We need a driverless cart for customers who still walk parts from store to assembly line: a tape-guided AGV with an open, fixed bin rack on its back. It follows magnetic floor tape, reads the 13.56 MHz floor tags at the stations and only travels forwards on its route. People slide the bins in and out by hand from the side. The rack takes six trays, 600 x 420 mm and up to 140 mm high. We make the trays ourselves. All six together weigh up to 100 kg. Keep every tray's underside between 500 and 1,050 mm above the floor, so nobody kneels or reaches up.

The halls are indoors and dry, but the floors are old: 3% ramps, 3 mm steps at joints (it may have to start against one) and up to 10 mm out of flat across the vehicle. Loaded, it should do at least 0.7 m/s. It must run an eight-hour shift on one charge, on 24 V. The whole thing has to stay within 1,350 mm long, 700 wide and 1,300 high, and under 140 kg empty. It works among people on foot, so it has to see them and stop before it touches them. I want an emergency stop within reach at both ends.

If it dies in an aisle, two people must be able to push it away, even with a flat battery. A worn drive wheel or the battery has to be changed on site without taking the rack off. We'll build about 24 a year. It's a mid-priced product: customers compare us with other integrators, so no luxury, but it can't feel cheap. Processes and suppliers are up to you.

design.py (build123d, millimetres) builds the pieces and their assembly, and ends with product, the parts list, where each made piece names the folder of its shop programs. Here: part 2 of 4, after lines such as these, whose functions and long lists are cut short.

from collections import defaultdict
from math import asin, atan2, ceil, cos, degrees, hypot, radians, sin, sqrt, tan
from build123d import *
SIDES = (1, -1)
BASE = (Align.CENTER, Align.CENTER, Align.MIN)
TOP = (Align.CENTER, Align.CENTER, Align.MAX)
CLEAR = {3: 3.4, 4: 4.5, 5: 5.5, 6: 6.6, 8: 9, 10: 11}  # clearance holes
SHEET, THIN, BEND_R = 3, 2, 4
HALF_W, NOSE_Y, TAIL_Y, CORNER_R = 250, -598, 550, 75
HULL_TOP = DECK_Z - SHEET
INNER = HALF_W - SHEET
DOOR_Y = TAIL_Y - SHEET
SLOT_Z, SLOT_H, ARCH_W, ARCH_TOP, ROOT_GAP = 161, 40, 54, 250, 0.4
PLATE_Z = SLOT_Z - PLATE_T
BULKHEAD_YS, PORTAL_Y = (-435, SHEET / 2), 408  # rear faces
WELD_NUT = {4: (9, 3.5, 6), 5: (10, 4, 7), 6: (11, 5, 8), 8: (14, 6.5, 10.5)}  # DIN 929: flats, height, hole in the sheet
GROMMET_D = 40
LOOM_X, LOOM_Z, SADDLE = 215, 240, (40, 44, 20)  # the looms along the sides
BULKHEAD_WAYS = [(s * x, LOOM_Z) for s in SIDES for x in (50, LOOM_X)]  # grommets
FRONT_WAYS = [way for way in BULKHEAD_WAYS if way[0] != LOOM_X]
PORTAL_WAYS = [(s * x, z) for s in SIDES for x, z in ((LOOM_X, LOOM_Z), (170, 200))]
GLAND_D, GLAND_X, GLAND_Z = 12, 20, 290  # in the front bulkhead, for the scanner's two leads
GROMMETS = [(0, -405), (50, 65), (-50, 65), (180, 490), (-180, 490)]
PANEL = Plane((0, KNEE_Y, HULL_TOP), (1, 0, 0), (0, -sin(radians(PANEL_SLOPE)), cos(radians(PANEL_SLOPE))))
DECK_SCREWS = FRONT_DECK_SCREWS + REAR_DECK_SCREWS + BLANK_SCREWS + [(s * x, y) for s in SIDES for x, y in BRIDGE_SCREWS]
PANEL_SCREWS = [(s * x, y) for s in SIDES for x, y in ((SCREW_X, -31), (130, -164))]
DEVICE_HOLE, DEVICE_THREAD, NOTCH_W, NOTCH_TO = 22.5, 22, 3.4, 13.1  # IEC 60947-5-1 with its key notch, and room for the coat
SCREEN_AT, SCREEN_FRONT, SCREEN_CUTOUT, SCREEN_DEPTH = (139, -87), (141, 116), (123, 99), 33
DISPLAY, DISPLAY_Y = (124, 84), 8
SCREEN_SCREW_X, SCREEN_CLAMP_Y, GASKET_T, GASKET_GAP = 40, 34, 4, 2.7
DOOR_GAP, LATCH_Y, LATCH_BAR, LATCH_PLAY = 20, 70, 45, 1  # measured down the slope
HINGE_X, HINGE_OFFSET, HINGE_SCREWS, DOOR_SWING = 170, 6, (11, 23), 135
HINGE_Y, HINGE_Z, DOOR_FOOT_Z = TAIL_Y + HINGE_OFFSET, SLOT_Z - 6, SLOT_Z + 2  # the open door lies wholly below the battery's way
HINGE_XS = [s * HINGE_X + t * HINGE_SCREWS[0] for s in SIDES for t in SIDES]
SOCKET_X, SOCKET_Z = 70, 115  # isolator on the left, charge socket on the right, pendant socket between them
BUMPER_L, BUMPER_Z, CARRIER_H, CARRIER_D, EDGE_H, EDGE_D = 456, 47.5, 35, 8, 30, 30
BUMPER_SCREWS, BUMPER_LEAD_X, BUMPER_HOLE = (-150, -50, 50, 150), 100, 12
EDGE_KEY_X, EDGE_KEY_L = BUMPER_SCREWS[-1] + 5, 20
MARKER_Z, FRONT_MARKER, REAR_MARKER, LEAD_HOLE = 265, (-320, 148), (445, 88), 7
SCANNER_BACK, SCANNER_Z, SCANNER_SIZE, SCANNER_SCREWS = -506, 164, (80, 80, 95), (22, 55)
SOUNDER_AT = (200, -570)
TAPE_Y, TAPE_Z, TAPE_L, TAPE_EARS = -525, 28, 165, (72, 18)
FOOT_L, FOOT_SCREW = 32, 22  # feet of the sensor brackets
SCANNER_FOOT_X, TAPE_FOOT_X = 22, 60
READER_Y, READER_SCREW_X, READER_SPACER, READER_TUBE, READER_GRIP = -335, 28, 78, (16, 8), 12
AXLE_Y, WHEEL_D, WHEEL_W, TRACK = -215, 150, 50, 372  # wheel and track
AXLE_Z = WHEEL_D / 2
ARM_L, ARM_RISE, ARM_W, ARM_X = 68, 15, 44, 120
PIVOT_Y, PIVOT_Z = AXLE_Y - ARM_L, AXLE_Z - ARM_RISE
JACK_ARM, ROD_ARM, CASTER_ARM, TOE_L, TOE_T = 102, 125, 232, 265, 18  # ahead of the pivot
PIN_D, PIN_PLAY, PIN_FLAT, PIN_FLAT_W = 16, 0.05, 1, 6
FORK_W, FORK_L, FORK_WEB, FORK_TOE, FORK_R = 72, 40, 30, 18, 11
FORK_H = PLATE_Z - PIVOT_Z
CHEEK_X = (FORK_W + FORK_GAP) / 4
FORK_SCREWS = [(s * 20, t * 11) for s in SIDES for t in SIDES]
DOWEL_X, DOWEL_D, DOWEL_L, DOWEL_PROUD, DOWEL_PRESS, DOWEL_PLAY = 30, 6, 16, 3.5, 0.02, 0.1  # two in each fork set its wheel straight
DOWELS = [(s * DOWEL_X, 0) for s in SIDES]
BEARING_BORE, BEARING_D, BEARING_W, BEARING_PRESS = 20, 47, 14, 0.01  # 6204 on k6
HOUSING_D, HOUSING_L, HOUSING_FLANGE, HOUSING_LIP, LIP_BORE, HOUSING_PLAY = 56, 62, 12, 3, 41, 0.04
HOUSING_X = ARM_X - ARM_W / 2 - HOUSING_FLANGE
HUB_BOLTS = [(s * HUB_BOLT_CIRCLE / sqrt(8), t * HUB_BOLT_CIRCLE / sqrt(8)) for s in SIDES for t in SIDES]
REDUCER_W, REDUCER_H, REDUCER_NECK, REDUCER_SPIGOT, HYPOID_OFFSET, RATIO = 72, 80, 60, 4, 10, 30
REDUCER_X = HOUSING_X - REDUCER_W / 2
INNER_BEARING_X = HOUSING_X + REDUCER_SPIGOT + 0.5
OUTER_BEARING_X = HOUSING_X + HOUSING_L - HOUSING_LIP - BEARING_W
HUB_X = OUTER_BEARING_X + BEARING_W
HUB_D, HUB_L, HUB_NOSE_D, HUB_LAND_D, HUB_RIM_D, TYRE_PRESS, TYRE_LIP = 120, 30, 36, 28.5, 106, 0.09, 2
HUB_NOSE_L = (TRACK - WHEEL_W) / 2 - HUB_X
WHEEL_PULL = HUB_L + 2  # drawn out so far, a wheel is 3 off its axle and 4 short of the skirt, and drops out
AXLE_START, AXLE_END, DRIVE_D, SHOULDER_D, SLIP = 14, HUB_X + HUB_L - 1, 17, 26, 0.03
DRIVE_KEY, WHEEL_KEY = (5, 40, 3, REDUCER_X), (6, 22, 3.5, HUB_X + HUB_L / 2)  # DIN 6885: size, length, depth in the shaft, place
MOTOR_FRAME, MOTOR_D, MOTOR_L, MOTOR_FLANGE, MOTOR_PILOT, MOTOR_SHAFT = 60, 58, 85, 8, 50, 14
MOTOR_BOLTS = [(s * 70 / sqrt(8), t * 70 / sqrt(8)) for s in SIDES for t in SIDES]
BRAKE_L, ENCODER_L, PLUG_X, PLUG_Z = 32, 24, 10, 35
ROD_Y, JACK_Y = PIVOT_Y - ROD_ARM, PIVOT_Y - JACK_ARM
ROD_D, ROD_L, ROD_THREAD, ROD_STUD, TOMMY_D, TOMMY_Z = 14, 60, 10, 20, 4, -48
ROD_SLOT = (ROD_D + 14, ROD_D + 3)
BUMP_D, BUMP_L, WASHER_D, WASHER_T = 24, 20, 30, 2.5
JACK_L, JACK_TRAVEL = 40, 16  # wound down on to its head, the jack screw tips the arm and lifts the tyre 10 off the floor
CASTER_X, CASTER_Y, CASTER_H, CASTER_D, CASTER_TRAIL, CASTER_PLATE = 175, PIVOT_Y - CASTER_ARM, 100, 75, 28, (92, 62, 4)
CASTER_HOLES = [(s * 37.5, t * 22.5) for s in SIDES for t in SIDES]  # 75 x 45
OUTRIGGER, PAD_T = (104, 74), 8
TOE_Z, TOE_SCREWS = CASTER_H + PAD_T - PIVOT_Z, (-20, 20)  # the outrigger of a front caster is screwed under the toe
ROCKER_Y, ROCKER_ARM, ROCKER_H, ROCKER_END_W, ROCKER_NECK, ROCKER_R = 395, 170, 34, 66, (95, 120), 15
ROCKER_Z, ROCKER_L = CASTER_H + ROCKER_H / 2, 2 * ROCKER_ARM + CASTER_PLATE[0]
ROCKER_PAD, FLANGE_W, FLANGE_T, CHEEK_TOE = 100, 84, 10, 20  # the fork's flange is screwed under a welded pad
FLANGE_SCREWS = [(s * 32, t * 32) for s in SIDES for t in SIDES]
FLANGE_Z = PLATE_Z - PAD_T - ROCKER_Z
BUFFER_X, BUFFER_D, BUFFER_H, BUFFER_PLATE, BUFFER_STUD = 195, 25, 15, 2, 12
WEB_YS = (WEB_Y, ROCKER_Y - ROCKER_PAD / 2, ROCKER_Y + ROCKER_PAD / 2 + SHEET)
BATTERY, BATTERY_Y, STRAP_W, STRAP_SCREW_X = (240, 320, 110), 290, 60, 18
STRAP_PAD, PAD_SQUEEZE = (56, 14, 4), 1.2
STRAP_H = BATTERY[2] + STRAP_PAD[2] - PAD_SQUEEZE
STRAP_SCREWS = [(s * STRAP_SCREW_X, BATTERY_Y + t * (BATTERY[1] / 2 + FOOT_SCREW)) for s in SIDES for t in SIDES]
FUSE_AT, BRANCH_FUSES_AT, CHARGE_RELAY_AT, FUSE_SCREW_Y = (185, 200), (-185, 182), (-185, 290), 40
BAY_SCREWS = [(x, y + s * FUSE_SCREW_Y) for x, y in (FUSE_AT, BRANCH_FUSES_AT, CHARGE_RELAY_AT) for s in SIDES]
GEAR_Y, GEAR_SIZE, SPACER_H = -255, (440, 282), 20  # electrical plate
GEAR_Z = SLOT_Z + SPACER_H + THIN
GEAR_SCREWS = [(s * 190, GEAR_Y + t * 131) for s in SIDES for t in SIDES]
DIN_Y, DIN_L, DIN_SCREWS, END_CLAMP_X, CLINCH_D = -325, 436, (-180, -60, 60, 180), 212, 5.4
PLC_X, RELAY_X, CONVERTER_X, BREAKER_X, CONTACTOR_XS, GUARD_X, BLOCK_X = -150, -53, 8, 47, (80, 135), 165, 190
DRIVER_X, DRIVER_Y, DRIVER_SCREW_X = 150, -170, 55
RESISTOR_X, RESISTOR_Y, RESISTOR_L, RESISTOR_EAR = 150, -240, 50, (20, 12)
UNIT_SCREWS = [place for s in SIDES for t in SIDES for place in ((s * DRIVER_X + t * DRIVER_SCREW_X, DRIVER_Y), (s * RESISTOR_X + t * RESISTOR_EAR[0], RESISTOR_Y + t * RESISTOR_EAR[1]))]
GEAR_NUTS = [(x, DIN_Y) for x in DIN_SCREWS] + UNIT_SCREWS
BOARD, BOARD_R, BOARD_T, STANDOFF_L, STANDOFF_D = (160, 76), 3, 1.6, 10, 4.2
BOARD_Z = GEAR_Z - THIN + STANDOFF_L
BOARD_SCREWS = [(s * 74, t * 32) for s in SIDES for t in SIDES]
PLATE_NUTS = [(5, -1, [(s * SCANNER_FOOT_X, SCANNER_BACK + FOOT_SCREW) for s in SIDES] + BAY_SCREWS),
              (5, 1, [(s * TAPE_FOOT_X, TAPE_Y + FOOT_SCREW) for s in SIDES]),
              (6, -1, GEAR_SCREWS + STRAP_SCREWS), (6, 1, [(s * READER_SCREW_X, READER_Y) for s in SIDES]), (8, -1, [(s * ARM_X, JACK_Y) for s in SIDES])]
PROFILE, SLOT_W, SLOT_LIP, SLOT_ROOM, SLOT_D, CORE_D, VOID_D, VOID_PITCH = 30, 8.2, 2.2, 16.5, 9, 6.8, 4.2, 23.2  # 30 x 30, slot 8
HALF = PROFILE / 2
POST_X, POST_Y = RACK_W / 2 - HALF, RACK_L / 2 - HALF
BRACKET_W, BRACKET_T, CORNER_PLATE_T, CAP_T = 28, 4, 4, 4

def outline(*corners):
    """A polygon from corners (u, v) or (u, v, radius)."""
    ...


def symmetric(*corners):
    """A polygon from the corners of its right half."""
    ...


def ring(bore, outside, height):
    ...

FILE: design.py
def bearing_ring(bore, outside):
    with BuildPart() as part:
        add(ring(bore, outside, BEARING_W))
        chamfer(part.edges().filter_by(GeomType.CIRCLE).filter_by(lambda e: round(2 * e.radius) in (BEARING_BORE, BEARING_D)), 0.6)
    return part.part


def make_cap_screw(d, length):  # ISO 4762
    head, key = {4: (7, 3), 5: (8.5, 4), 6: (10, 5), 8: (13, 6)}[d]
    with BuildPart() as screw:
        revolve(Plane.XZ * outline((0, -length), (d / 2 - 0.5, -length), (d / 2, 0.5 - length), (d / 2, 0), (head / 2, 0), (head / 2, 0.9 * d), (head / 2 - 0.1 * d, d), (0, d)), Axis.Z)
        with BuildSketch(Plane.XY.offset(d)):
            RegularPolygon(key / 2, 6, major_radius=False)
        extrude(amount=-0.55 * d, mode=Mode.SUBTRACT)
    return screw.part


def make_button_screw(d, length):  # ISO 7380
    head, key = {3: (5.7, 2), 4: (7.6, 2.5), 5: (9.5, 3), 6: (10.5, 4), 8: (14, 5)}[d]
    height = 0.55 * d
    with BuildPart() as screw:
        with BuildSketch(Plane.XZ):
            with BuildLine():
                Polyline((0.21 * head + 0.3, height), (0, height), (0, -length), (d / 2 - 0.4, -length), (d / 2, 0.4 - length), (d / 2, 0), (head / 2, 0), (head / 2, 0.15 * height))
                RadiusArc((head / 2, 0.15 * height), (0.21 * head + 0.3, height), -0.6 * head)
            make_face()
        revolve(axis=Axis.Z)
        with BuildSketch(Plane.XY.offset(height)):
            RegularPolygon(key / 2, 6, major_radius=False)
        extrude(amount=-0.6 * height, mode=Mode.SUBTRACT)
    return screw.part


def make_jack_screw():  # ISO 4017 M8
    with BuildPart() as screw:
        revolve(Plane.XZ * outline((0, -JACK_L), (3.4, -JACK_L), (4, 0.6 - JACK_L), (4, 0), (0, 0)), Axis.Z)
        with BuildSketch():
            RegularPolygon(13 / 2, 6, major_radius=False)
        extrude(amount=5.3)
    return screw.part


def make_dowel():  # ISO 2338
    with BuildPart() as dowel:
        Cylinder(DOWEL_D / 2, DOWEL_L, align=BASE)
        chamfer(dowel.edges().filter_by(GeomType.CIRCLE), 0.6)
    return dowel.part


def make_set_screw():  # ISO 4026 M6 x 12
    with BuildPart() as screw:
        revolve(Plane.XZ * outline((0, -12), (2.4, -12), (3, -11.4), (3, 0), (0, 0)), Axis.Z)
        with BuildSketch():
            RegularPolygon(1.5, 6, major_radius=False)
        extrude(amount=-4, mode=Mode.SUBTRACT)
    return screw.part


def make_locknut(d):  # ISO 10511
    flats, body, height = {4: (7, 3.2, 5), 5: (8, 4.7, 6.2), 10: (16, 8.4, 11.4)}[d]
    with BuildPart() as nut:
        with BuildSketch():
            RegularPolygon(flats / 2, 6, major_radius=False)
        extrude(amount=body)
        Cylinder(0.46 * flats, height, align=BASE)
        Hole(d / 2)
    return nut.part


def make_weld_nut(d):  # DIN 929; its pilot stands in the sheet's hole
    flats, height, hole = WELD_NUT[d]
    with BuildPart() as nut:
        with BuildSketch():
            RegularPolygon(flats / 2, 6, major_radius=False)
        extrude(amount=height)
        Cylinder(hole / 2 - 0.1, 0.6, align=TOP)
        Hole(d / 2)
    return nut.part


def make_clinch_nut():  # M4
    with BuildPart() as nut:
        Cylinder(7.9 / 2, 2, align=BASE)
        Cylinder(CLINCH_D / 2, 0.9, align=TOP)
        Hole(4 / 2)
    return nut.part


def make_spacer():  # hexagon spacer M6, male and female
    with BuildPart() as spacer:
        with BuildSketch():
            RegularPolygon(5, 6, major_radius=False)
        extrude(amount=SPACER_H)
        Cylinder(3, 10, align=TOP)
        with Locations((0, 0, SPACER_H)):
            Hole(3, 13)
    return spacer.part


def make_key(size, length, *_):  # DIN 6885 A
    with BuildPart() as key:
        with BuildSketch():
            SlotOverall(length, size)
        extrude(amount=size)
    return key.part


def make_t_nut(d):
    """Roll-in nut for slot 8; z = 0 is the profile's face. Its sprung ball presses on the slot's floor, so it stays where it is set."""
    with BuildPart() as nut:
        extrude(Plane.YZ * symmetric((3.9, -0.5), (3.9, -SLOT_LIP), (6.5, -SLOT_LIP), (6.5, -4.5), (3.5, -7)), 9, both=True)
        with Locations((6.6, 0, -SLOT_D)):
            Cone(0.5, 1.8, SLOT_D - 7, align=BASE)  # the ball
        Hole(d / 2)
    return nut.part


def make_corner_bracket():
    with BuildPart() as bracket:
        extrude(outline((0, 0), (PROFILE, 0), (PROFILE, BRACKET_T), (BRACKET_T, PROFILE), (0, PROFILE)), BRACKET_W / 2, both=True)
        with Locations((BRACKET_T, BRACKET_T)):
            Box(PROFILE, PROFILE, BRACKET_W - 5, align=(Align.MIN, Align.MIN, Align.CENTER), mode=Mode.SUBTRACT)
        for plane in (Plane.YZ, Plane.XZ):
            with BuildSketch(plane), Locations((HALF + 1, 0)):
                SlotCenterToCenter(4, CLEAR[6])
            extrude(amount=BRACKET_T, both=True, mode=Mode.SUBTRACT)
    return bracket.part


def make_end_cap():
    with BuildPart() as cap:
        with BuildSketch():
            RectangleRounded(PROFILE, PROFILE, 2)
        extrude(amount=CAP_T)
        chamfer(cap.edges().group_by(Axis.Z)[-1], 0.6)
        Cylinder((CORE_D + 0.1) / 2, 7, align=TOP)
        with Locations(*[(s * VOID_PITCH / 2, s * VOID_PITCH / 2) for s in SIDES]):
            Cylinder(VOID_D / 2 - 0.2, 4, align=TOP)  # keeps it square
    return cap.part


def make_gland():  # M12 x 1.5
    with BuildPart() as gland:
        revolve(Plane.XZ * outline((0, -8), (GLAND_D / 2, -8), (GLAND_D / 2, 5.5), (8.35, 5.5), (8.35, 16), (6, 22), (0, 22)), Axis.Z)
        with BuildSketch():
            RegularPolygon(7.5, 6, major_radius=False)
        extrude(amount=3.5)
        Hole(2.3)
    return gland.part


def make_saddle():
    width, height, length = SADDLE
    with BuildPart() as saddle:
        with BuildSketch(Plane.XZ):
            add(symmetric((width / 2, 0), (width / 2, height, 6)))
            add(symmetric((width / 2 - 2, 2), (width / 2 - 2, height - 2, 4)), mode=Mode.SUBTRACT)
        extrude(amount=4, both=True)
        Box(width, length, 2, align=BASE)
    return saddle.part


def make_grommet(wall):
    r = GROMMET_D / 2
    with BuildPart() as grommet:
        revolve(Plane.XZ * outline((r - 3, -2), (r + 3, -2), (r + 3, 0), (r, 0), (r, wall), (r + 3, wall), (r + 3, wall + 2), (r - 3, wall + 2)), Axis.Z)
    return grommet.part


def make_bumper_grommet():  # pushed through from inside until its barb comes out
    r = BUMPER_HOLE / 2
    with BuildPart() as grommet:
        revolve(Plane.XZ * outline((r - 3, -2), (r - 0.5, -2), (r + 0.6, 0), (r, 0), (r, SHEET), (r + 3, SHEET), (r + 3, SHEET + 2), (r - 3, SHEET + 2)), Axis.Z)
    return grommet.part


# ---- Bought: running gear

def make_tyre():
    bore = (HUB_D - TYRE_PRESS) / 2
    with BuildPart() as tyre:
        revolve(Plane.XZ * outline((bore, 0.6), (bore + 0.6, 0), (WHEEL_D / 2, 0, 4), (WHEEL_D / 2, WHEEL_W, 4), (bore + 0.6, WHEEL_W), (bore, WHEEL_W - 0.6)), Axis.Z)
    return tyre.part


def make_rocker_buffer():
    with BuildPart() as buffer:
        with Locations((0, 0, BUFFER_PLATE)):
            Cylinder(BUFFER_D / 2, BUFFER_H - BUFFER_PLATE, align=BASE)
    return buffer.part


def make_buffer_stud():  # the rubber is bonded to its plate
    with BuildPart() as stud:
        Cylinder(BUFFER_D / 2, BUFFER_PLATE, align=BASE)
        Cylinder(6 / 2, BUFFER_STUD, align=TOP)
    return stud.part


def make_reducer_case():
    """About the output axis, which is x; the motor flange faces +y."""
    flange = Plane((0, REDUCER_NECK, HYPOID_OFFSET), (1, 0, 0), (0, 1, 0))
    with BuildPart() as case:
        with BuildSketch(Plane.YZ):
            RectangleRounded(REDUCER_H, REDUCER_H, 14)
        extrude(amount=REDUCER_W / 2, both=True)
        with BuildSketch(flange):
            RectangleRounded(MOTOR_FRAME, MOTOR_FRAME, 4)
        extrude(amount=-REDUCER_NECK / 2)
        with Locations(Plane.YZ):
            Cylinder(BEARING_D / 2 - 0.02, REDUCER_W + 2 * REDUCER_SPIGOT)
            Hole(15.1)
            Cylinder(33, 26, mode=Mode.SUBTRACT)  # gear room
        for side in SIDES:
            with Locations(Plane((side * REDUCER_W / 2, 0, 0), (0, 1, 0), (side, 0, 0))):
                with Locations(*HUB_BOLTS):
                    Cylinder(6 / 2, 17, align=TOP, mode=Mode.SUBTRACT)
                with Locations((0, 0, 1)):
                    Cylinder(LIP_BORE / 2, REDUCER_SPIGOT, align=BASE, mode=Mode.SUBTRACT)
        with Locations(flange):
            Cylinder(MOTOR_PILOT / 2, 3.5, align=TOP, mode=Mode.SUBTRACT)
            Cylinder(11.1, 36, align=TOP, mode=Mode.SUBTRACT)
            with Locations((0, 0, -12)):
                Cylinder(14.1, 8.2, mode=Mode.SUBTRACT)  # seat of the pinion's bearing
            with Locations(*MOTOR_BOLTS):
                Cylinder(4 / 2, 11, align=TOP, mode=Mode.SUBTRACT)
    return case.part


def make_reducer_output():
    size, _, depth, _ = DRIVE_KEY
    with BuildPart() as output:
        with Locations(Plane.YZ):
            Cylinder(15, REDUCER_W)
        with Locations(Plane.YZ.offset(10)):
            Cylinder(32, 5)  # crown wheel
        with Locations(Plane.YZ):
            Hole(DRIVE_D / 2)
        Box(REDUCER_W, size, DRIVE_D / 2 + size - depth + 0.3, align=BASE, mode=Mode.SUBTRACT)
    return output.part


def motor_shaft():
    with BuildSketch() as shape:
        Circle(MOTOR_SHAFT / 2)
        with Locations((0, MOTOR_SHAFT - 1)):
            Rectangle(MOTOR_SHAFT, MOTOR_SHAFT, mode=Mode.SUBTRACT)
    return shape.sketch


def make_reducer_input():
    """Pinion, bearing and the sleeve that slips over the flat of the motor's shaft; like the motor's parts, z runs from the flange toward the encoder."""
    with BuildPart() as pinion:
        revolve(Plane.XZ * outline((0, -43), (5, -43), (7, -28), (11, -28), (11, -16), (14, -16), (14, -8), (11, -8), (11, -4), (0, -4)), Axis.Z)
        extrude(motor_shaft(), -26, mode=Mode.SUBTRACT)
    return pinion.part


def make_motor_stator():
    with BuildPart() as stator:
        with BuildSketch():
            RectangleRounded(MOTOR_FRAME, MOTOR_FRAME, 4)
            with Locations(*MOTOR_BOLTS):
                Circle(CLEAR[4] / 2, mode=Mode.SUBTRACT)
        extrude(amount=MOTOR_FLANGE)
        Cylinder(MOTOR_D / 2, MOTOR_L, align=BASE)
        Cylinder(MOTOR_PILOT / 2 - 0.02, 3, align=TOP)
        with Locations((-PLUG_X, PLUG_Z - 2, MOTOR_L - 15)):
            Box(14, 18, 22)  # power socket
        Hole(MOTOR_SHAFT / 2 + 0.05)
        with Locations((0, 0, MOTOR_L / 2)):
            Cylinder(16.5, 56, mode=Mode.SUBTRACT)
    return stator.part


def make_motor_rotor():
    with BuildPart() as rotor:
        extrude(motor_shaft(), -25)
        Cylinder(MOTOR_SHAFT / 2, MOTOR_L, align=BASE)
        Cylinder(4, MOTOR_L + BRAKE_L + 14, align=BASE)
        for z, radius, length in ((MOTOR_L / 2, 16, 55), (MOTOR_L + 8, 21, 4), (MOTOR_L + BRAKE_L + 10, 15, 1)):  # magnets, brake disc, code disc
            with Locations((0, 0, z)):
                Cylinder(radius, length)
    return rotor.part


def make_motor_brake():
    with BuildPart() as brake:
        Cylinder(28, BRAKE_L, align=BASE)
        with Locations((PLUG_X, PLUG_Z - 3, BRAKE_L / 2)):
            Box(10, 16, 16)
        Hole(4.5)
        with Locations((0, 0, 8)):
            Cylinder(22, 4.6, mode=Mode.SUBTRACT)
    return brake.part


def make_motor_encoder():
    with BuildPart() as encoder:
        Cylinder(22, ENCODER_L, align=BASE)
        fillet(encoder.edges().group_by(Axis.Z)[-1], 3)
        Cylinder(19, 17, align=BASE, mode=Mode.SUBTRACT)
        Cylinder(5, ENCODER_L + 6, align=BASE)
        Cylinder(5, 17, align=BASE, mode=Mode.SUBTRACT)
    return encoder.part


def make_caster_plate():
    """The caster's parts stand about the swivel axis, z = 0 on the floor."""
    with BuildPart() as plate:
        with BuildSketch(Plane.XY.offset(CASTER_H)):
            RectangleRounded(*CASTER_PLATE[:2], 7)
            with Locations(*CASTER_HOLES):
                Circle(CLEAR[8] / 2, mode=Mode.SUBTRACT)
        extrude(amount=-CASTER_PLATE[2])
        revolve(Plane.XZ * outline((0, 96), (28, 96), (26, 91), (6, 91), (6, 82), (11, 82), (11, 79), (0, 79)), Axis.Z)  # race and king pin
    return plate.part


def make_caster_fork():
    with BuildPart() as fork:
        with Locations((0, 0, 82.1)):
            Cylinder(30, 8.8, align=BASE)
        cheek = outline((-22, 84), (22, 84), (CASTER_TRAIL + 13, 28, 9), (CASTER_TRAIL - 11, 28, 7))
        for side in SIDES:
            extrude(Plane.YZ.offset(side * 18.5) * cheek, 1.5, both=True)
        with Locations(Plane.YZ.shift_origin((0, CASTER_TRAIL, CASTER_D / 2))):
            Cylinder(5, 46)
        with Locations((0, 0, 82)):
            Cylinder(6.1, 10, align=BASE, mode=Mode.SUBTRACT)
    return fork.part


def make_caster_wheel():
    r = CASTER_D / 2
    with BuildPart() as wheel:
        revolve(Plane.XZ * outline((5.05, -16.8), (10, -16.8), (12, -9), (r - 12, -9), (r - 10, -15), (r, -15, 4), (r, 15, 4), (r - 10, 15), (r - 12, 9), (12, 9), (10, 16.8), (5.05, 16.8)), Axis.Z)
    return wheel.part


# ---- Bought: controls and fittings. Panel devices have z = 0 on the panel's face.

def device(*head, barrel=22, lug=True):
    """A 22 mm panel device from the half section of its head."""
    with BuildPart() as part:
        revolve(Plane.XZ * outline((0, -barrel), (DEVICE_THREAD / 2, -barrel), (DEVICE_THREAD / 2, 0), *head), Axis.Z)
        if lug:
            Box(NOTCH_W - 0.6, NOTCH_TO - 0.5, 2, align=(Align.CENTER, Align.MIN, Align.MAX))
    return part.part


def make_button_bezel():
    return device((15, 0), (15, 12, 2), (12.2, 12), (12.2, 6), (0, 6))


def make_release_guard():  # its collar stands 5 above the cap, so that only a finger presses it
    return device((15, 0), (15, 18, 1), (12.2, 18), (12.2, 6), (0, 6))


def make_button_cap():
    with BuildPart() as cap:
        Cylinder(12, 7, align=BASE)
        fillet(cap.edges().group_by(Axis.Z)[-1], 1.5)
    return cap.part


def make_pilot_lamp():
    return device((14.5, 0), (14.5, 5), (14, 5), (13.5, 15, 3), (0, 15), barrel=38)


def make_stop_collar():
    return device((15, 0), (15, 18, 2), (9, 18), (9, 10), (0, 10))


def make_stop_head():
    with BuildPart() as head:
        revolve(Plane.XZ * outline((0, 10), (8.9, 10), (8.9, 22), (15, 22), (20, 27), (20, 38, 4), (8, 41, 30), (0, 41)), Axis.Z)
    return head.part


def make_sounder():
    return device((17, 0), (17, 15, 3), (10, 15), (10, 13), (3, 13), (3, 15), (0, 15), barrel=18, lug=False)


def make_tail_socket():  # for the charger or the pendant, whose inserts are keyed differently
    return device((17, 0), (17, 4), (13, 4), (13, 12, 1), (9, 12), (9, 2), (0, 2), barrel=30)


def make_socket_cap():  # stretched over a tail socket
    with BuildPart() as cap:
        revolve(Plane.XZ * outline((12.8, 5), (15.5, 5), (15.5, 14, 2), (0, 14), (0, 12), (12.8, 12)), Axis.Z)
    return cap.part


def make_isolator_handle():
    with BuildPart() as handle:
        add(device((22, 0), (22, 6, 2), (0, 6)))
        with BuildSketch(Plane.XY.offset(6)):
            SlotOverall(38, 10)
        extrude(amount=12)
    return handle.part


def make_contact_block(width=30, length=40):  # its collar screws on to a device's barrel
    with BuildPart() as block:
        Cylinder(15, 10, align=BASE)
        with BuildSketch(Plane.XY.offset(10)):
            RectangleRounded(width, length, 3)
        extrude(amount=32)
        Cylinder(DEVICE_THREAD / 2, 21, align=BASE, mode=Mode.SUBTRACT)
    return block.part


def make_ring_nut(thread=DEVICE_THREAD, flats=27):
    with BuildPart() as nut:
        with BuildSketch():
            RegularPolygon(flats / 2, 6, major_radius=False)
            Circle(thread / 2, mode=Mode.SUBTRACT)
        extrude(amount=5)
    return nut.part


def make_screen_housing():
    with BuildPart() as screen:
        with BuildSketch(Plane.XY.offset(GASKET_GAP)):
            RectangleRounded(*SCREEN_FRONT, 4)
        extrude(amount=8 - GASKET_GAP)
        chamfer(screen.edges().group_by(Axis.Z)[-1], 1)
        with BuildSketch(Plane.XY.offset(8)), Locations((0, DISPLAY_Y)):
            Rectangle(*DISPLAY)
        extrude(amount=-2, mode=Mode.SUBTRACT)
        with BuildSketch(Plane.XY.offset(8)), Locations((0, -44)), GridLocations(26, 0, 4, 1):
            RectangleRounded(15, 11, 2)  # function keys
        extrude(amount=1)
        with BuildSketch(Plane.XY.offset(GASKET_GAP)):
            RectangleRounded(SCREEN_CUTOUT[0] - 1, SCREEN_CUTOUT[1] - 1, 3)
        extrude(amount=-SCREEN_DEPTH - GASKET_GAP)
        with Locations((0, 0, -SCREEN_DEPTH)), GridLocations(2 * SCREEN_SCREW_X, 2 * SCREEN_CLAMP_Y, 2, 2):
            Cylinder(4 / 2, 9, align=BASE, mode=Mode.SUBTRACT)
    return screen.part


def make_screen_gasket():  # squeezed by a third, it takes up the scatter of the clamps
    with BuildPart() as gasket:
        with BuildSketch():
            RectangleRounded(SCREEN_FRONT[0] - 4, SCREEN_FRONT[1] - 4, 3)
            RectangleRounded(*SCREEN_CUTOUT, 1.5, mode=Mode.SUBTRACT)
        extrude(amount=GASKET_T)
    return gasket.part


def make_screen_glass():
    with BuildPart() as glass:
        Box(DISPLAY[0] - 0.4, DISPLAY[1] - 0.4, 1.5, align=BASE)
    return glass.part


def make_scanner():
    """Hung head down, so that its round optics look through the slot; z = 0 is its lowest face, y = 0 its back."""
    width, depth, height = SCANNER_SIZE
    with BuildPart() as scanner:
        with BuildSketch(Plane.XY.offset(SLOT_H)):
            add(symmetric((width / 2, -depth, 32), (width / 2, 0, 3)))
        extrude(amount=height - SLOT_H)
        chamfer(scanner.edges().group_by(Axis.Z)[-1], 2)
        with Locations((0, -depth / 2)):
            Cone(width / 2 - 6, width / 2 - 2, SLOT_H, align=BASE)  # optics
        with Locations(*[(s * GLAND_X, -17, height) for s in SIDES]):
            Cylinder(7, 10, align=BASE)  # M12 plugs
        with BuildSketch(Plane.XZ), Locations(*[(s * SCANNER_SCREWS[0], SCANNER_SCREWS[1]) for s in SIDES]):
            Circle(4 / 2)
        extrude(amount=10, mode=Mode.SUBTRACT)
    return scanner.part


def make_tape_sensor():
    with BuildPart() as sensor:
        extrude(Plane.XZ * symmetric((TAPE_L / 2, 0), (TAPE_L / 2, 11), (54, 11), (40, 25)), 30)
        extrude(Plane.XZ * symmetric((TAPE_L / 2, 0), (TAPE_L / 2, 25)), 4)
        with Locations((0, -15, 25)):
            Cylinder(7.5, 16, align=BASE)  # cable gland
        with BuildSketch(Plane.XZ), Locations(*[(s * TAPE_EARS[0], TAPE_EARS[1]) for s in SIDES]):
            Circle(CLEAR[4] / 2)
        extrude(amount=4, mode=Mode.SUBTRACT)
    return sensor.part


def make_tag_reader():
    with BuildPart() as reader:
        with BuildSketch():
            RectangleRounded(80, 80, 8)
        extrude(amount=-40)
        with Locations((0, -25, 0)):
            Cylinder(7, 12, align=BASE)  # M12 plug
        with GridLocations(2 * READER_SCREW_X, 0, 2, 1):
            Hole(CLEAR[6] / 2)
            with Locations((0, 0, -READER_GRIP)):
                Cylinder(5.5, 40, align=TOP, mode=Mode.SUBTRACT)
    return reader.part


def make_safety_edge():
    """In the carrier's coordinates; two barbed ribs snap behind its lips, and two keys between them meet the outer screws' heads, so that it cannot slide out."""
    front = CARRIER_D + EDGE_D
    with BuildPart() as edge:
        extrude(symmetric((6, CARRIER_D), (6, 3), (8.5, 3), (9.7, CARRIER_D - 2), (9, CARRIER_D - 2), (9, CARRIER_D), (EDGE_H / 2, CARRIER_D), (EDGE_H / 2 - 1, front - 7, 3), (EDGE_H / 2 - 7, front, 5)), BUMPER_L / 2, both=True)
        with Locations(*[(0, CARRIER_D, s * (EDGE_KEY_X + EDGE_KEY_L / 2)) for s in SIDES]):
            Box(12, CARRIER_D - 3, EDGE_KEY_L, align=(Align.CENTER, Align.MAX, Align.CENTER))
    return edge.part


def make_marker_lamp(length):
    with BuildPart() as lamp:
        with BuildSketch():
            SlotOverall(length, 9)
        extrude(amount=3)
        fillet(lamp.edges().group_by(Axis.Z)[-1], 1.5)
        Cylinder(LEAD_HOLE / 2 - 0.5, SHEET + 3, align=TOP)
    return lamp.part


def hinge_leaf(side):
    """About the pin, which is x; side 1 is the door's leaf."""
    with BuildPart() as leaf:
        with BuildSketch(Plane.XZ):
            with Locations((0, side * 19.5)):
                RectangleRounded(40, 26, 2)
                with Locations(*[(s * HINGE_SCREWS[0], side * (HINGE_SCREWS[1] - 19.5)) for s in SIDES]):
                    Circle(CLEAR[5] / 2, mode=Mode.SUBTRACT)
        extrude(amount=HINGE_OFFSET)
        for x, width in [(0, 15.6)] if side > 0 else [(-13, 10), (13, 10)]:
            with BuildSketch(Plane.YZ.offset(x)):
                Circle(5.5)
                add(outline((0, 0), (-5, 0), (-HINGE_OFFSET, side * 6.5), (0, side * 6.5)))
            extrude(amount=width / 2, both=True)
        with Locations(Plane.YZ):
            Cylinder(2.5, 36, mode=Mode.SUBTRACT if side > 0 else Mode.ADD)
        if side < 0:  # the stop
            way = Vector(sin(radians(DOOR_SWING)), cos(radians(DOOR_SWING)))
            extrude(Plane.YZ * outline((0, -7), (0, -16), (14 * way.X, 14 * way.Y), (8 * way.X, 8 * way.Y)), 18, both=True)
    return leaf.part


def make_latch_body():
    with BuildPart() as body:
        add(device((14, 0), (14, 4, 1.5), (0, 4), barrel=12))
        Hole(6)
        extrude(latch_recess(), 4, mode=Mode.SUBTRACT)
    return body.part


def latch_recess():
    """The quarter turn that the knob's lug may make."""
    with BuildSketch() as shape:
        Circle(9.5)
        with Locations((-1.5, -1.5)):
            Rectangle(12, 12, align=(Align.MIN, Align.MIN), mode=Mode.INTERSECT)
    return shape.sketch


def make_latch_knob():
    with BuildPart() as knob:
        revolve(Plane.XZ * outline((0, -12.1), (6, -12.1), (6, 4), (11, 4), (11, 8), (0, 8)), Axis.Z)
        with BuildSketch(Plane.XY.offset(8)):
            SlotOverall(34, 7, rotation=90)
        extrude(amount=12)
        with Locations((0, 0, 1)):
            Box(9, 3, 3, align=(Align.MIN, Align.CENTER, Align.MIN))
        with Locations((0, 0, -12.1)):
            Box(8, 8, 3, align=TOP)
        with Locations((0, 0, -15.1)):
            Cylinder(5 / 2, 11, align=BASE, mode=Mode.SUBTRACT)
    return knob.part


def make_latch_cam():
    reach, grip = LATCH_Y - LATCH_BAR + 10, -2 * SHEET - LATCH_PLAY
    with BuildPart() as cam:
        extrude(Plane.YZ * outline((9, -15.1), (9, -12.1), (-19, -12.1), (-23, grip), (-reach, grip), (-reach, grip - 3), (-24.5, grip - 3), (-20.5, -15.1)), 8, both=True)
        with Locations((0, 0, -14)):
            Box(8.1, 8.1, 6, mode=Mode.SUBTRACT)
    return cam.part


# ---- Bought: supply and switchgear

def make_battery():
    with BuildPart() as battery:
        Box(*BATTERY, align=BASE)
        fillet(battery.edges(), 5)
        with Locations((80, BATTERY[1] / 2, 62)):
            Box(38, 24, 18, align=(Align.CENTER, Align.MIN, Align.CENTER))  # keyed 50 A plug
        with BuildSketch(Plane.XY.offset(50)), Locations((-75, BATTERY[1] / 2)):  # handle
            RectangleRounded(76, 60, 10)
            RectangleRounded(60, 44, 4, mode=Mode.SUBTRACT)
        extrude(amount=10)
    return battery.part


def make_strap_pad():
    with BuildPart() as pad:
        Box(*STRAP_PAD, align=TOP)
    return pad.part


def footed_unit(width, height):
    """A covered fuse holder or relay, with its terminals at the ends."""
    with BuildPart() as holder:
        with BuildSketch():
            RectangleRounded(width, 2 * FUSE_SCREW_Y + 16, 5)
        extrude(amount=5)
        Box(width, 62, height, align=BASE)
        with GridLocations(0, 2 * FUSE_SCREW_Y, 1, 2):
            Hole(CLEAR[5] / 2)
    return holder.part


def make_din_rail():  # EN 60715, 35 x 7.5
    with BuildPart() as rail:
        extrude(Plane.YZ * symmetric((13.5, 0), (13.5, 6.5), (17.5, 6.5), (17.5, 7.5), (12.5, 7.5), (12.5, 1)), DIN_L / 2, both=True)
        with Locations(*[(x, 0) for x in DIN_SCREWS]):
            Hole(CLEAR[5] / 2)
    return rail.part


def din_unit(width, depth, ledge, height):
    """A housing that clips on the rail, with a ledge of terminals on each side."""
    with BuildPart() as unit:
        extrude(Plane.YZ * symmetric((17.5, 7.5), (17.5, 6.5), (16.8, 6.5), (17.5, 3), (depth / 2, 3), (depth / 2, ledge), (depth / 2 - 20, ledge), (depth / 2 - 20, height, 2)), width / 2, both=True)
        with Locations((0, 0, ledge)), GridLocations(0, depth - 20, 1, 2):
            Box(width - 3, 12, 5, align=BASE)
        with Locations((0, 0, height)):
            Box(width - 8, depth - 52, 1, align=TOP, mode=Mode.SUBTRACT)
    return unit.part


def make_end_clamp():
    with BuildPart() as clamp:
        extrude(Plane.YZ * symmetric((17.5, 7.5), (17.5, 6.5), (16.8, 6.5), (17.5, 3), (25, 3), (25, 35, 4)), 4, both=True)
    return clamp.part


def make_resistor():
    """In a finned aluminium housing, with a terminal at each end."""
    with BuildPart() as resistor:
        Box(RESISTOR_L, 15, 16, align=BASE)
        with Locations(Plane.YZ.shift_origin((0, 0, 9))):
            Cylinder(2, RESISTOR_L + 16)
        with Locations(*[(s * RESISTOR_EAR[0], s * RESISTOR_EAR[1]) for s in SIDES]):
            Box(10, 10, 4, align=BASE)
            Hole(CLEAR[4] / 2)
    return resistor.part


def make_motor_driver():
    with BuildPart() as driver:
        Box(2 * DRIVER_SCREW_X + 12, 74, 4, align=BASE)
        Box(2 * DRIVER_SCREW_X - 14, 74, 30, align=BASE)
        with Locations((0, 0, 30)):
            with GridLocations(0, 60, 1, 2):
                Box(84, 12, 8, align=BASE)  # plug-in terminals
            with GridLocations(8, 0, 11, 1):
                Box(2, 40, 6, align=BASE)  # fins
        with GridLocations(2 * DRIVER_SCREW_X, 0, 2, 1):
            Hole(CLEAR[4] / 2)
    return driver.part


# ---- Where each copy goes, in the order of assembly

X, Y, Z = Vector(1, 0, 0), Vector(0, 1, 0), Vector(0, 0, 1)
placed, where = defaultdict(list), {}
order, joins, bodies = [], [], {"frame": []}


def at(origin, z=Z, x=None):
    return Plane(origin, x or (Y if abs(Vector(z).X) > 0.9 else X), z).location


def fit(piece, *places):
    """Adds copies of a piece, and gives their names."""
    names = [f"{piece}-{len(placed[piece]) + n + 1}" for n in range(len(places))]
    placed[piece] += places
    where.update(zip(names, places))
    return names


def put(copies, way=None, travel=0, path=None):
    return {"put": copies, **({"path": path} if path else {"from": list(way), "travel": travel} if way else {})}


def axial(copies, travel):
    """Steps that bring each copy in along its own z."""
    ways = defaultdict(list)
    for copy in copies:
        ways[tuple(round(v, 4) + 0 for v in Plane(where[copy]).z_dir)].append(copy)
    return [put(some, way, travel) for way, some in ways.items()]


def group(name, *steps):
    order.append({"group": name, "steps": list(steps)})
    return ["@" + name]


def join(kind, firsts, seconds):
    pairs = zip(firsts, seconds) if len(firsts) == len(seconds) else ((a, b) for a in firsts for b in seconds)
    joins.extend([a, b, kind] for a, b in pairs)


# Hull: projection-welded nuts, then MIG fillet and stitch welds; powder coated afterwards with its threads masked
main_plate = fit("Main plate", at((0, 0, PLATE_Z)))
rocker_pad = fit("Rocker pad", at((0, ROCKER_Y, PLATE_Z - PAD_T)))
webs = fit("Cross web", *[at((0, y, PLATE_Z), -Y) for y in WEB_YS])
bulkheads = [fit(name, at((0, y, SLOT_Z), -Y))[0] for name, y in zip(("Front bulkhead", "Bulkhead"), BULKHEAD_YS)]
portal = fit("Portal", at((0, PORTAL_Y, SLOT_Z), -Y))
shell = fit("Shell", Location())
roof = fit("Slot roof", at((0, 0, SLOT_Z + SLOT_H)))
tail_plate = fit("Tail plate", Location())
top_frame = fit("Top frame", Location())
sill = fit("Rack sill", at((0, PROFILE - POST_Y, HULL_TOP)))


def nutted(sheet, *nuts):
    """A piece of the hull with weld nuts (thread, place) on it."""
    copies = [fit(f"Weld nut M{d}", place)[0] for d, place in nuts]
    join("weld", copies, sheet)
    return group(sheet[0].split("-")[0].lower(), put(sheet), *axial(copies, 15))


floor = nutted(main_plate, *[(d, at((x, y, SLOT_Z if side > 0 else PLATE_Z), Z * side)) for d, side, places in PLATE_NUTS for x, y in places])
skin = nutted(shell, *[(5, at((x, NOSE_Y + SHEET, BUMPER_Z), Y)) for x in BUMPER_SCREWS])
stern = nutted(tail_plate, *[(5, at((x, DOOR_Y, HINGE_Z - HINGE_SCREWS[1]), -Y)) for x in HINGE_XS])
ledge = nutted(top_frame, *[(4, at((x, y, HULL_TOP - SHEET), -Z)) for x, y in DECK_SCREWS], *[(4, PANEL.location * at((x, y, -SHEET), -Z)) for x, y in PANEL_SCREWS])
join("weld", rocker_pad + webs + bulkheads + portal + tail_plate, main_plate)
join("weld", webs[1:], rocker_pad)
join("weld", main_plate + webs + bulkheads + portal + roof + tail_plate + top_frame, shell)
join("weld", roof, bulkheads[:1])
join("weld", bulkheads + portal + sill, top_frame)
hull = group("hull", put(floor), put(webs, -Z, 60), put(rocker_pad, -Z, 50), put(bulkheads + portal, Z, 200), put(roof, -Y, 170), put(skin, -Y, 1200),
             put(stern, Y, 100), put(ledge, Z, 150), put(sill, Z, 10))
sounder, sounder_nut = fit("Sounder", at((*SOUNDER_AT, SLOT_Z))), fit("Ring nut M22", at((*SOUNDER_AT, PLATE_Z), -Z))
steps = [put(hull), put(sounder, path=[[0, 0, 20], [0, -70, 0]]), put(sounder_nut, -Z, 140)]

# Drive modules, built on the bench
drives, joints, couples, stops, wheels = [], [], [], [], []


def swing(face, reach, height):
    """The angle at which an arm's face meets a stop; face and height are measured up from the pivot."""
    return round(degrees(atan2(height, reach) - asin(face / hypot(reach, height))), 2)


DROOP = swing(TOE_Z, ROD_ARM + ROD_SLOT[0] / 2 - 1, FORK_H - ROD_L)
BUMP = swing(TOE_Z + TOE_T, ROD_ARM + BUMP_D / 2, FORK_H - BUMP_L)

for side, hand in zip(SIDES, ("left", "right")):
    out, pivot = X * side, Vector(side * ARM_X, PIVOT_Y, PIVOT_Z)
    on_axle = lambda x: at((side * x, AXLE_Y, AXLE_Z), out, Z)
    on_motor = at((side * REDUCER_X, AXLE_Y + REDUCER_NECK, AXLE_Z + HYPOID_OFFSET), Y, -X)
    on_rod = lambda z, way=Z: at((side * ARM_X, ROD_Y, z), way)
    arm, fork = fit("Swing arm", at(pivot)), fit("Pivot fork", at(pivot, x=-X))
    dowels = fit("Dowel", *[at((pivot.X + s * DOWEL_X, PIVOT_Y, PLATE_Z + DOWEL_PROUD - DOWEL_L)) for s in SIDES])
    outrigger = fit("Outrigger", at((side * CASTER_X, CASTER_Y, CASTER_H), x=out))
    toe_screws = fit("Cap screw M8x20, thread lock", *[at((pivot.X, CASTER_Y + y, CASTER_H), -Z) for y in TOE_SCREWS])
    bushes = fit("Pivot bush", *[at(pivot + X * s * ARM_W / 2, X * -s) for s in SIDES])
    pin = fit("Pivot pin", at(pivot + X * FORK_W / 2, -X, -Y))
    set_screw = fit("Set screw M6x12, thread lock", at(pivot - (CHEEK_X, PIN_D / 2 - PIN_FLAT + 12, 0), -Y))
    housing, axle = fit("Bearing housing", on_axle(HOUSING_X)), fit("Axle", on_axle(0))
    inner = fit("Bearing inner ring", on_axle(INNER_BEARING_X), on_axle(OUTER_BEARING_X))
    outer = fit("Bearing outer ring", on_axle(INNER_BEARING_X), on_axle(OUTER_BEARING_X))
    keys = [fit(name, at((side * key[3], AXLE_Y, AXLE_Z + d / 2 - key[2])))[0] for name, key, d in (("Reducer key", DRIVE_KEY, DRIVE_D), ("Wheel key", WHEEL_KEY, BEARING_BORE))]
    case, output = (fit(name, at((side * REDUCER_X, AXLE_Y, AXLE_Z))) for name in ("Reducer case", "Reducer output"))
    pinion, stator, rotor = (fit(name, on_motor) for name in ("Reducer input", "Motor stator", "Motor rotor"))
    brake, encoder = fit("Motor brake", on_motor * Pos(Z=MOTOR_L)), fit("Motor encoder", on_motor * Pos(Z=MOTOR_L + BRAKE_L))
    motor_screws = fit("Cap screw M4x16, thread lock", *[on_motor * Pos(x, y, MOTOR_FLANGE) for x, y in MOTOR_BOLTS])
    hub_bolts = fit("Cap screw M6x70, thread lock", *[on_axle(ARM_X + ARM_W / 2) * Pos(x, y) for x, y in HUB_BOLTS])
    hub, tyre = fit("Wheel hub", on_axle(HUB_X)), fit("Tyre", on_axle(HUB_X + HUB_NOSE_L))
    end_washer = fit("Axle washer", on_axle(HUB_X + HUB_L))
    end_screw = fit("Cap screw M8x20, thread lock", on_axle(HUB_X + HUB_L + 4))
    fork_screws = fit("Cap screw M8x20, thread lock", *[at((pivot.X + x, PIVOT_Y + y, SLOT_Z)) for x, y in FORK_SCREWS])
    rod, rod_screw = fit("Guide rod", on_rod(PLATE_Z)), fit("Cap screw M8x20, thread lock", on_rod(SLOT_Z))
    bump, jack = fit("Bump stop", on_rod(PLATE_Z, -Z)), fit("Jack screw, nylon patch", at((pivot.X, JACK_Y, SLOT_Z + JACK_TRAVEL)))
    droop_washer, droop_nut = fit("Droop washer", on_rod(PLATE_Z - ROD_L, -Z)), fit("Locknut M10", on_rod(PLATE_Z - ROD_L - WASHER_T, -Z))
    join("press", bushes, arm)
    join("press", inner, axle)
    join("press", tyre, hub)  # its steel band, on a knurl and against a lip
    join("press", bump, rod)  # the rubber is stretched over the rod
    join("press", dowels, fork)
    hanger = group(hand + " pivot fork", put(fork), put(dowels, Z, 20))
    shaft = group(hand + " axle", put(axle), put([inner[0], outer[0]], -out, 100), put([inner[1], outer[1]], out, 60))
    wheel = group(hand + " wheel", put(hub), put(tyre, out, 60))
    reducer = group(hand + " reducer", put(case + output + pinion))
    motor = group(hand + " motor", put(stator + rotor + brake + encoder))
    module = group(hand + " drive", put(arm), put(bushes[:1], X, 20), put(bushes[1:], -X, 20), put(housing, -out, 70), put(shaft, -out, 110), put(keys, Z, 130),
                   put(reducer, -out, 90), put(hub_bolts, out, 75), put(motor, Y, 200), put(motor_screws, Y, 150),
                   put(hanger, Z, 90), put(pin, -out, 130), put(set_screw, -Y, 20), put(outrigger, -Z, 20), put(toe_screws, -Z, 30))
    steps += [put(rod, -Z, 160), put(rod_screw, path=[[0, 0, 150], [0, 4, 0], [0, 0, 70]]), put(bump, -Z, 130), put(module, -Z, 140), put(fork_screws, Z, 220), put(droop_washer, -Z, 70), put(droop_nut, -Z, 70), put(jack, Z, 220)]
    # The wheel goes on in the vehicle, the way a worn one is changed; the hex key reaches its screw through the relief
    steps += [put(part, path=[list(out * pull), [0, 0, -WHEEL_D]]) for part, pull in ((wheel, WHEEL_PULL), (end_washer, 40), (end_screw, 55))]
    bodies[hand + " arm"] = arm + bushes + housing + outer + case + stator + brake + encoder + motor_screws + hub_bolts + outrigger + toe_screws
    bodies[hand + " wheel"] = axle + inner + keys + output + hub + tyre + end_washer + end_screw
    bodies[hand + " rotor"] = rotor + pinion
    joints += [{"name": hand + " suspension", "type": "hinge", "on": "frame", "moves": hand + " arm", "at": list(pivot), "axis": [-1, 0, 0], "range": [DROOP, BUMP],
                "holds_by": "load"},
               {"name": hand + " wheel", "type": "hinge", "on": hand + " arm", "moves": hand + " wheel", "at": [side * TRACK / 2, AXLE_Y, AXLE_Z], "axis": [1, 0, 0]},
               {"name": hand + " rotor", "type": "hinge", "on": hand + " arm", "moves": hand + " rotor", "at": list(on_motor.position), "axis": [0, 1, 0]}]
    couples.append({"follows": hand + " rotor", "drive": hand + " wheel", "ratio": RATIO, "between": pinion + output, "unit": True})
    stops += [{"joint": hand + " suspension", "at": DROOP, "between": arm + droop_washer}, {"joint": hand + " suspension", "at": BUMP, "between": arm + bump}]
    drives.append({"joint": hand + " wheel", "by": stator + rotor, "rated": 16, "peak": 33, "speed": 600, "brake": True})  # 0.64 N m x 30 x 0.86, 3000 rpm
    wheels.append([hand + " wheel", tyre[0]])

# Rear rocker, built on the bench; it follows 13 mm of twist between its casters, and beyond that a buffer bears on the main plate
pivot = Vector(0, ROCKER_Y, ROCKER_Z)
rocker, fork = fit("Rear rocker", at(pivot)), fit("Rocker fork", at(pivot))
dowels = fit("Dowel", *[at(pivot + (x, y, FLANGE_Z - FLANGE_T)) for x, y in DOWELS])
bushes = fit("Pivot bush", *[at(pivot + Y * s * ARM_W / 2, Y * -s) for s in SIDES])
pin = fit("Pivot pin", at(pivot + Y * FORK_W / 2, -Y, -Z))
set_screw = fit("Set screw M6x12, thread lock", at(pivot - (0, CHEEK_X, PIN_D / 2 - PIN_FLAT + 12), -Z))
buffers, studs = (fit(name, *[at(pivot + (s * BUFFER_X, 0, ROCKER_H / 2)) for s in SIDES]) for name in ("Rocker buffer", "Rocker buffer stud"))
flange_screws = fit("Cap screw M8x20, thread lock", *[at(pivot + (x, y, FLANGE_Z - FLANGE_T), -Z) for x, y in FLANGE_SCREWS])
join("press", bushes, rocker)
join("press", dowels, fork)
hanger = group("rocker fork", put(fork), put(dowels, Z, 20))
module = group("rear axle", put(rocker), put(bushes[:1], Y, 20), put(bushes[1:], -Y, 20), put(buffers + studs, Z, 20), put(hanger, Z, 50), put(pin, Y, 80), put(set_screw, -Z, 20))
steps += [put(module, -Z, 140), put(flange_screws, -Z, 140)]
ROCK = swing(ROCKER_H / 2 + BUFFER_H, BUFFER_X + BUFFER_D / 2, PLATE_Z - ROCKER_Z)
bodies["rocker"] = rocker + bushes + buffers + studs
joints.append({"name": "rear rocker", "type": "hinge", "on": "frame", "moves": "rocker", "at": list(pivot), "axis": [0, -1, 0], "range": [-ROCK, ROCK], "holds_by": "load"})  # it rocks until both casters bear
stops += [{"joint": "rear rocker", "at": side * ROCK, "between": [buffer, *main_plate]} for side, buffer in zip(SIDES, buffers)]

# Casters
CASTER_NAMES = ("front left", "front right", "rear left", "rear right")
for (x, y), name in zip([(s * x, y) for x, y in ((CASTER_X, CASTER_Y), (ROCKER_ARM, ROCKER_Y)) for s in SIDES], CASTER_NAMES):
    end, hand = name.split()
    bearer, along, kind, length = (hand + " arm", Y, "Button screw", 12) if end == "front" else ("rocker", X, "Cap screw", 20)
    plate, fork = fit("Caster plate", at((x, y, 0), x=along)), fit("Caster fork", at((x, y, 0)))
    wheel = fit("Caster wheel", at((x, y + CASTER_TRAIL, CASTER_D / 2), X))
    screws = fit(f"{kind} M8x{length}, thread lock", *[where[plate[0]] * at((u, v, CASTER_H - CASTER_PLATE[2]), -Z) for u, v in CASTER_HOLES])
    steps += [put(plate + fork + wheel, -Z, 110),
              *[put([screw for screw in screws if (where[screw].position.X - x) * s > 0], path=[[0, 0, -length - 2], [s * 8, 0, 0], [0, 0, -90]]) for s in SIDES]]
    bodies[bearer] += plate + screws
    bodies[name + " fork"], bodies[name + " caster"] = fork, wheel
    joints += [{"name": name + " swivel", "type": "hinge", "on": bearer, "moves": name + " fork", "at": [x, y, 90], "axis": [0, 0, 1]},
               {"name": name + " caster", "type": "hinge", "on": name + " fork", "moves": name + " caster", "at": [x, y + CASTER_TRAIL, CASTER_D / 2], "axis": [1, 0, 0]}]
    wheels.append([name + " caster", wheel[0]])

# Floor sensors, scanner, lamps and bumper
grommets = fit("Grommet", *[at((x, y, PLATE_Z)) for x, y in GROMMETS])
wall_grommets = [fit("Wall grommet", *[at((x, y - SHEET, z), Y) for x, z in ways]) for y, ways in zip((*BULKHEAD_YS, PORTAL_Y), (FRONT_WAYS, BULKHEAD_WAYS, PORTAL_WAYS))]
bumper_grommet = fit("Bumper grommet", at((BUMPER_LEAD_X, NOSE_Y, BUMPER_Z), Y))
side_saddles = fit("Cable saddle", *[at((s * INNER, 120, LOOM_Z), X * -s, Z) for s in SIDES])
floor_saddles = fit("Cable saddle", *[at((x, y, PLATE_Z), -Z, Y) for x, y in ((60, SOUNDER_AT[1]), (-90, GROMMETS[3][1] - 5))])
join("glue", side_saddles, shell)  # by their adhesive backs
join("glue", floor_saddles, main_plate)
glands = fit("Cable gland", *[at((s * GLAND_X, BULKHEAD_YS[0] - SHEET, GLAND_Z), -Y) for s in SIDES])
gland_nuts = fit("Gland nut", *[at((s * GLAND_X, BULKHEAD_YS[0], GLAND_Z), Y) for s in SIDES])
tape_bracket, tape_sensor = fit("Tape sensor bracket", at((0, TAPE_Y, PLATE_Z))), fit("Tape sensor", at((0, TAPE_Y, TAPE_Z)))
tape_screws = fit("Button screw M4x14", *[at((s * TAPE_EARS[0], TAPE_Y - 4, TAPE_Z + TAPE_EARS[1]), -Y) for s in SIDES])
tape_nuts = fit("Locknut M4", *[at((s * TAPE_EARS[0], TAPE_Y + SHEET, TAPE_Z + TAPE_EARS[1]), Y) for s in SIDES])
tape_foot_screws = fit("Button screw M5x12, thread lock", *[at((s * TAPE_FOOT_X, TAPE_Y + FOOT_SCREW, PLATE_Z - SHEET), -Z) for s in SIDES])
tape = group("tape sensor", put(tape_bracket), put(tape_sensor, -Y, 40), put(tape_screws, -Y, 45), put(tape_nuts, Y, 35))
reader = fit("Tag reader", at((0, READER_Y, PLATE_Z - READER_SPACER)))
reader_spacers = fit("Reader spacer", *[at((s * READER_SCREW_X, READER_Y, PLATE_Z - READER_SPACER)) for s in SIDES])
reader_screws = fit("Cap screw M6x100, nylon patch", *[at((s * READER_SCREW_X, READER_Y, PLATE_Z - READER_SPACER - READER_GRIP), -Z) for s in SIDES])
scanner_bracket, scanner = fit("Scanner bracket", at((0, SCANNER_BACK, SLOT_Z))), fit("Laser scanner", at((0, SCANNER_BACK, SCANNER_Z)))
scanner_screws = fit("Button screw M4x12, nylon patch", *[at((s * SCANNER_SCREWS[0], SCANNER_BACK + SHEET, SCANNER_Z + SCANNER_SCREWS[1]), Y) for s in SIDES])
scanner_foot_screws = fit("Button screw M5x12, thread lock", *[at((s * SCANNER_FOOT_X, SCANNER_BACK + FOOT_SCREW, SLOT_Z + SHEET)) for s in SIDES])
eye = group("scanner", put(scanner_bracket), put(scanner, -Y, 20), put(scanner_screws, Y, 40))
markers = [copy for name, (y, _) in (("Front marker lamp", FRONT_MARKER), ("Rear marker lamp", REAR_MARKER)) for copy in fit(name, *[at((s * HALF_W, y, MARKER_Z), X * s) for s in SIDES])]
on_nose = at((0, NOSE_Y, BUMPER_Z), X, Z)
carrier, safety_edge = fit("Bumper carrier", on_nose), fit("Safety edge", on_nose)
bumper_screws = fit("Cap screw M5x12, thread lock", *[at((x, NOSE_Y - 2, BUMPER_Z), -Y) for x in BUMPER_SCREWS])
join("glue", markers, shell)  # acrylic foam tape
join("snap", safety_edge, carrier)
steps += [put(grommets, -Z, 140), put(wall_grommets[0] + wall_grommets[1], path=[[0, 120, 0]]), put(wall_grommets[2], Y, 160), put(bumper_grommet, path=[[0, 15, 0], [0, 0, -40]]),
          put(side_saddles[:1], path=[[-40, 0, 0], [0, 0, 150]]), put(side_saddles[1:], path=[[40, 0, 0], [0, 0, 150]]), put(floor_saddles[:1], -Z, 140),
          put(tape, -Z, 140), put(tape_foot_screws, -Z, 140), put(reader_spacers, -Z, 140), put(reader, -Z, 100), put(reader_screws, -Z, 145),
          put(eye, path=[[0, 16, 0], [0, 0, 135], [0, -16, 0], [0, 0, 100]]), put(scanner_foot_screws, Z, 200),
          put(glands, path=[[0, -45, 0], [0, 0, 100]]), put(gland_nuts, path=[[0, 45, 0], [0, 0, 100]]),
          *axial(markers, 15), put(carrier, -Y, 20), put(bumper_screws, -Y, 20), put(safety_edge, -Y, 20)]

# Supply
isolator, pendant_socket, charge_socket = (fit(name, at((n * SOCKET_X, TAIL_Y, SOCKET_Z), Y)) for name, n in (("Isolator handle", 1), ("Pendant socket", 0), ("Charge socket", -1)))
isolator_block = fit("Isolator switch", at((SOCKET_X, DOOR_Y, SOCKET_Z), -Y))
socket_nuts = fit("Ring nut M22", *[at((x, DOOR_Y, SOCKET_Z), -Y) for x in (0, -SOCKET_X)])
socket_caps = fit("Socket cap", *[where[copy] for copy in pendant_socket + charge_socket])
fuse, branch_fuses, charge_relay = (fit(name, at((*place, SLOT_Z))) for name, place in (("Main fuse", FUSE_AT), ("Branch fuses", BRANCH_FUSES_AT), ("Charge relay", CHARGE_RELAY_AT)))
fuse_screws = fit("Button screw M5x16, thread lock", *[at((x, y, SLOT_Z + 5)) for x, y in BAY_SCREWS])
join("press", socket_caps, pendant_socket + charge_socket)
tray, battery = fit("Battery tray", at((0, BATTERY_Y, SLOT_Z))), fit("Battery", at((0, BATTERY_Y, SLOT_Z + THIN)))
straps = fit("Battery strap", *[at((0, BATTERY_Y + s * BATTERY[1] / 2, SLOT_Z + THIN), x=X * s) for s in SIDES])
strap_pads = fit("Strap pad", *[where[strap] * Pos(0, -14, STRAP_H) for strap in straps])
join("glue", strap_pads, straps)  # by their adhesive backs
straps = [group(f"strap {n}", put([strap]), put([pad], -Z, 20))[0] for n, (strap, pad) in enumerate(zip(straps, strap_pads), 1)]
strap_screws = fit("Button screw M6x16, thread lock", *[at((x, y, SLOT_Z + THIN + SHEET)) for x, y in STRAP_SCREWS])
steps += [put(isolator + pendant_socket + charge_socket, Y, 40), put(isolator_block + socket_nuts, path=[[0, -50, 0], [0, 0, -30], [0, -32, 0], [0, 0, -100]]), put(socket_caps, Y, 20),
          put(floor_saddles[1:], path=[[0, 0, -45], [0, -40, 0], [0, 0, -100]]), put(fuse + branch_fuses + charge_relay, Z, 200), put(fuse_screws, Z, 200),
          put(tray, Y, 470), put(straps[1:], Z, 200), put(strap_screws[1::2], Z, 200)]

# Electrical plate, wired on the bench
spacers = fit("Plate spacer", *[at((x, y, SLOT_Z)) for x, y in GEAR_SCREWS])
gear_plate, din_rail = fit("Electrical plate", at((0, 0, GEAR_Z - THIN))), fit("DIN rail", at((0, DIN_Y, GEAR_Z)))
din_screws = fit("Button screw M4x6, nylon patch", *[at((x, DIN_Y, GEAR_Z + 1)) for x in DIN_SCREWS])
switchgear = [fit(name, at((x, DIN_Y, GEAR_Z)))[0] for name, x in (("PLC", PLC_X), ("Safety relay", RELAY_X), ("Converter", CONVERTER_X), ("Logic breaker", BREAKER_X),
                                                                  ("Contactor", CONTACTOR_XS[0]), ("Contactor", CONTACTOR_XS[1]), ("Battery guard", GUARD_X), ("Return terminal", BLOCK_X))]
end_clamps = fit("Rail end clamp", *[at((s * END_CLAMP_X, DIN_Y, GEAR_Z)) for s in SIDES])
clinch_nuts = fit("Clinch nut M4", *[at((x, y, GEAR_Z - THIN), -Z) for x, y in GEAR_NUTS])
drivers = fit("Motor driver", *[at((s * DRIVER_X, DRIVER_Y, GEAR_Z)) for s in SIDES])
precharge, brake_resistor = (fit(name, at((s * RESISTOR_X, RESISTOR_Y, GEAR_Z))) for s, name in zip(SIDES, ("Precharge resistor", "Braking resistor")))
driver_screws = fit("Button screw M4x10, nylon patch", *[at((x, y, GEAR_Z + 4)) for x, y in UNIT_SCREWS])
standoffs = fit("Board standoff", *[at((x, DRIVER_Y + y, GEAR_Z - THIN)) for x, y in BOARD_SCREWS])
board = fit("Interface board", at((0, DRIVER_Y, BOARD_Z)))
board_screws = fit("Button screw M3x6, thread lock", *[at((x, DRIVER_Y + y, BOARD_Z + BOARD_T)) for x, y in BOARD_SCREWS])
gear_screws = fit("Button screw M6x12, thread lock", *[at((x, y, GEAR_Z)) for x, y in GEAR_SCREWS])
join("press", standoffs + clinch_nuts, gear_plate)
join("clamp", switchgear + end_clamps, din_rail)
gear = group("electrics", put(gear_plate), put(standoffs + clinch_nuts, -Z, 15), put(din_rail, Z, 15), put(din_screws, Z, 20), put(switchgear + end_clamps, X, 450), put(drivers + precharge + brake_resistor, Z, 130),
             put(driver_screws, Z, 130), put(board, Z, 130), put(board_screws, Z, 130))
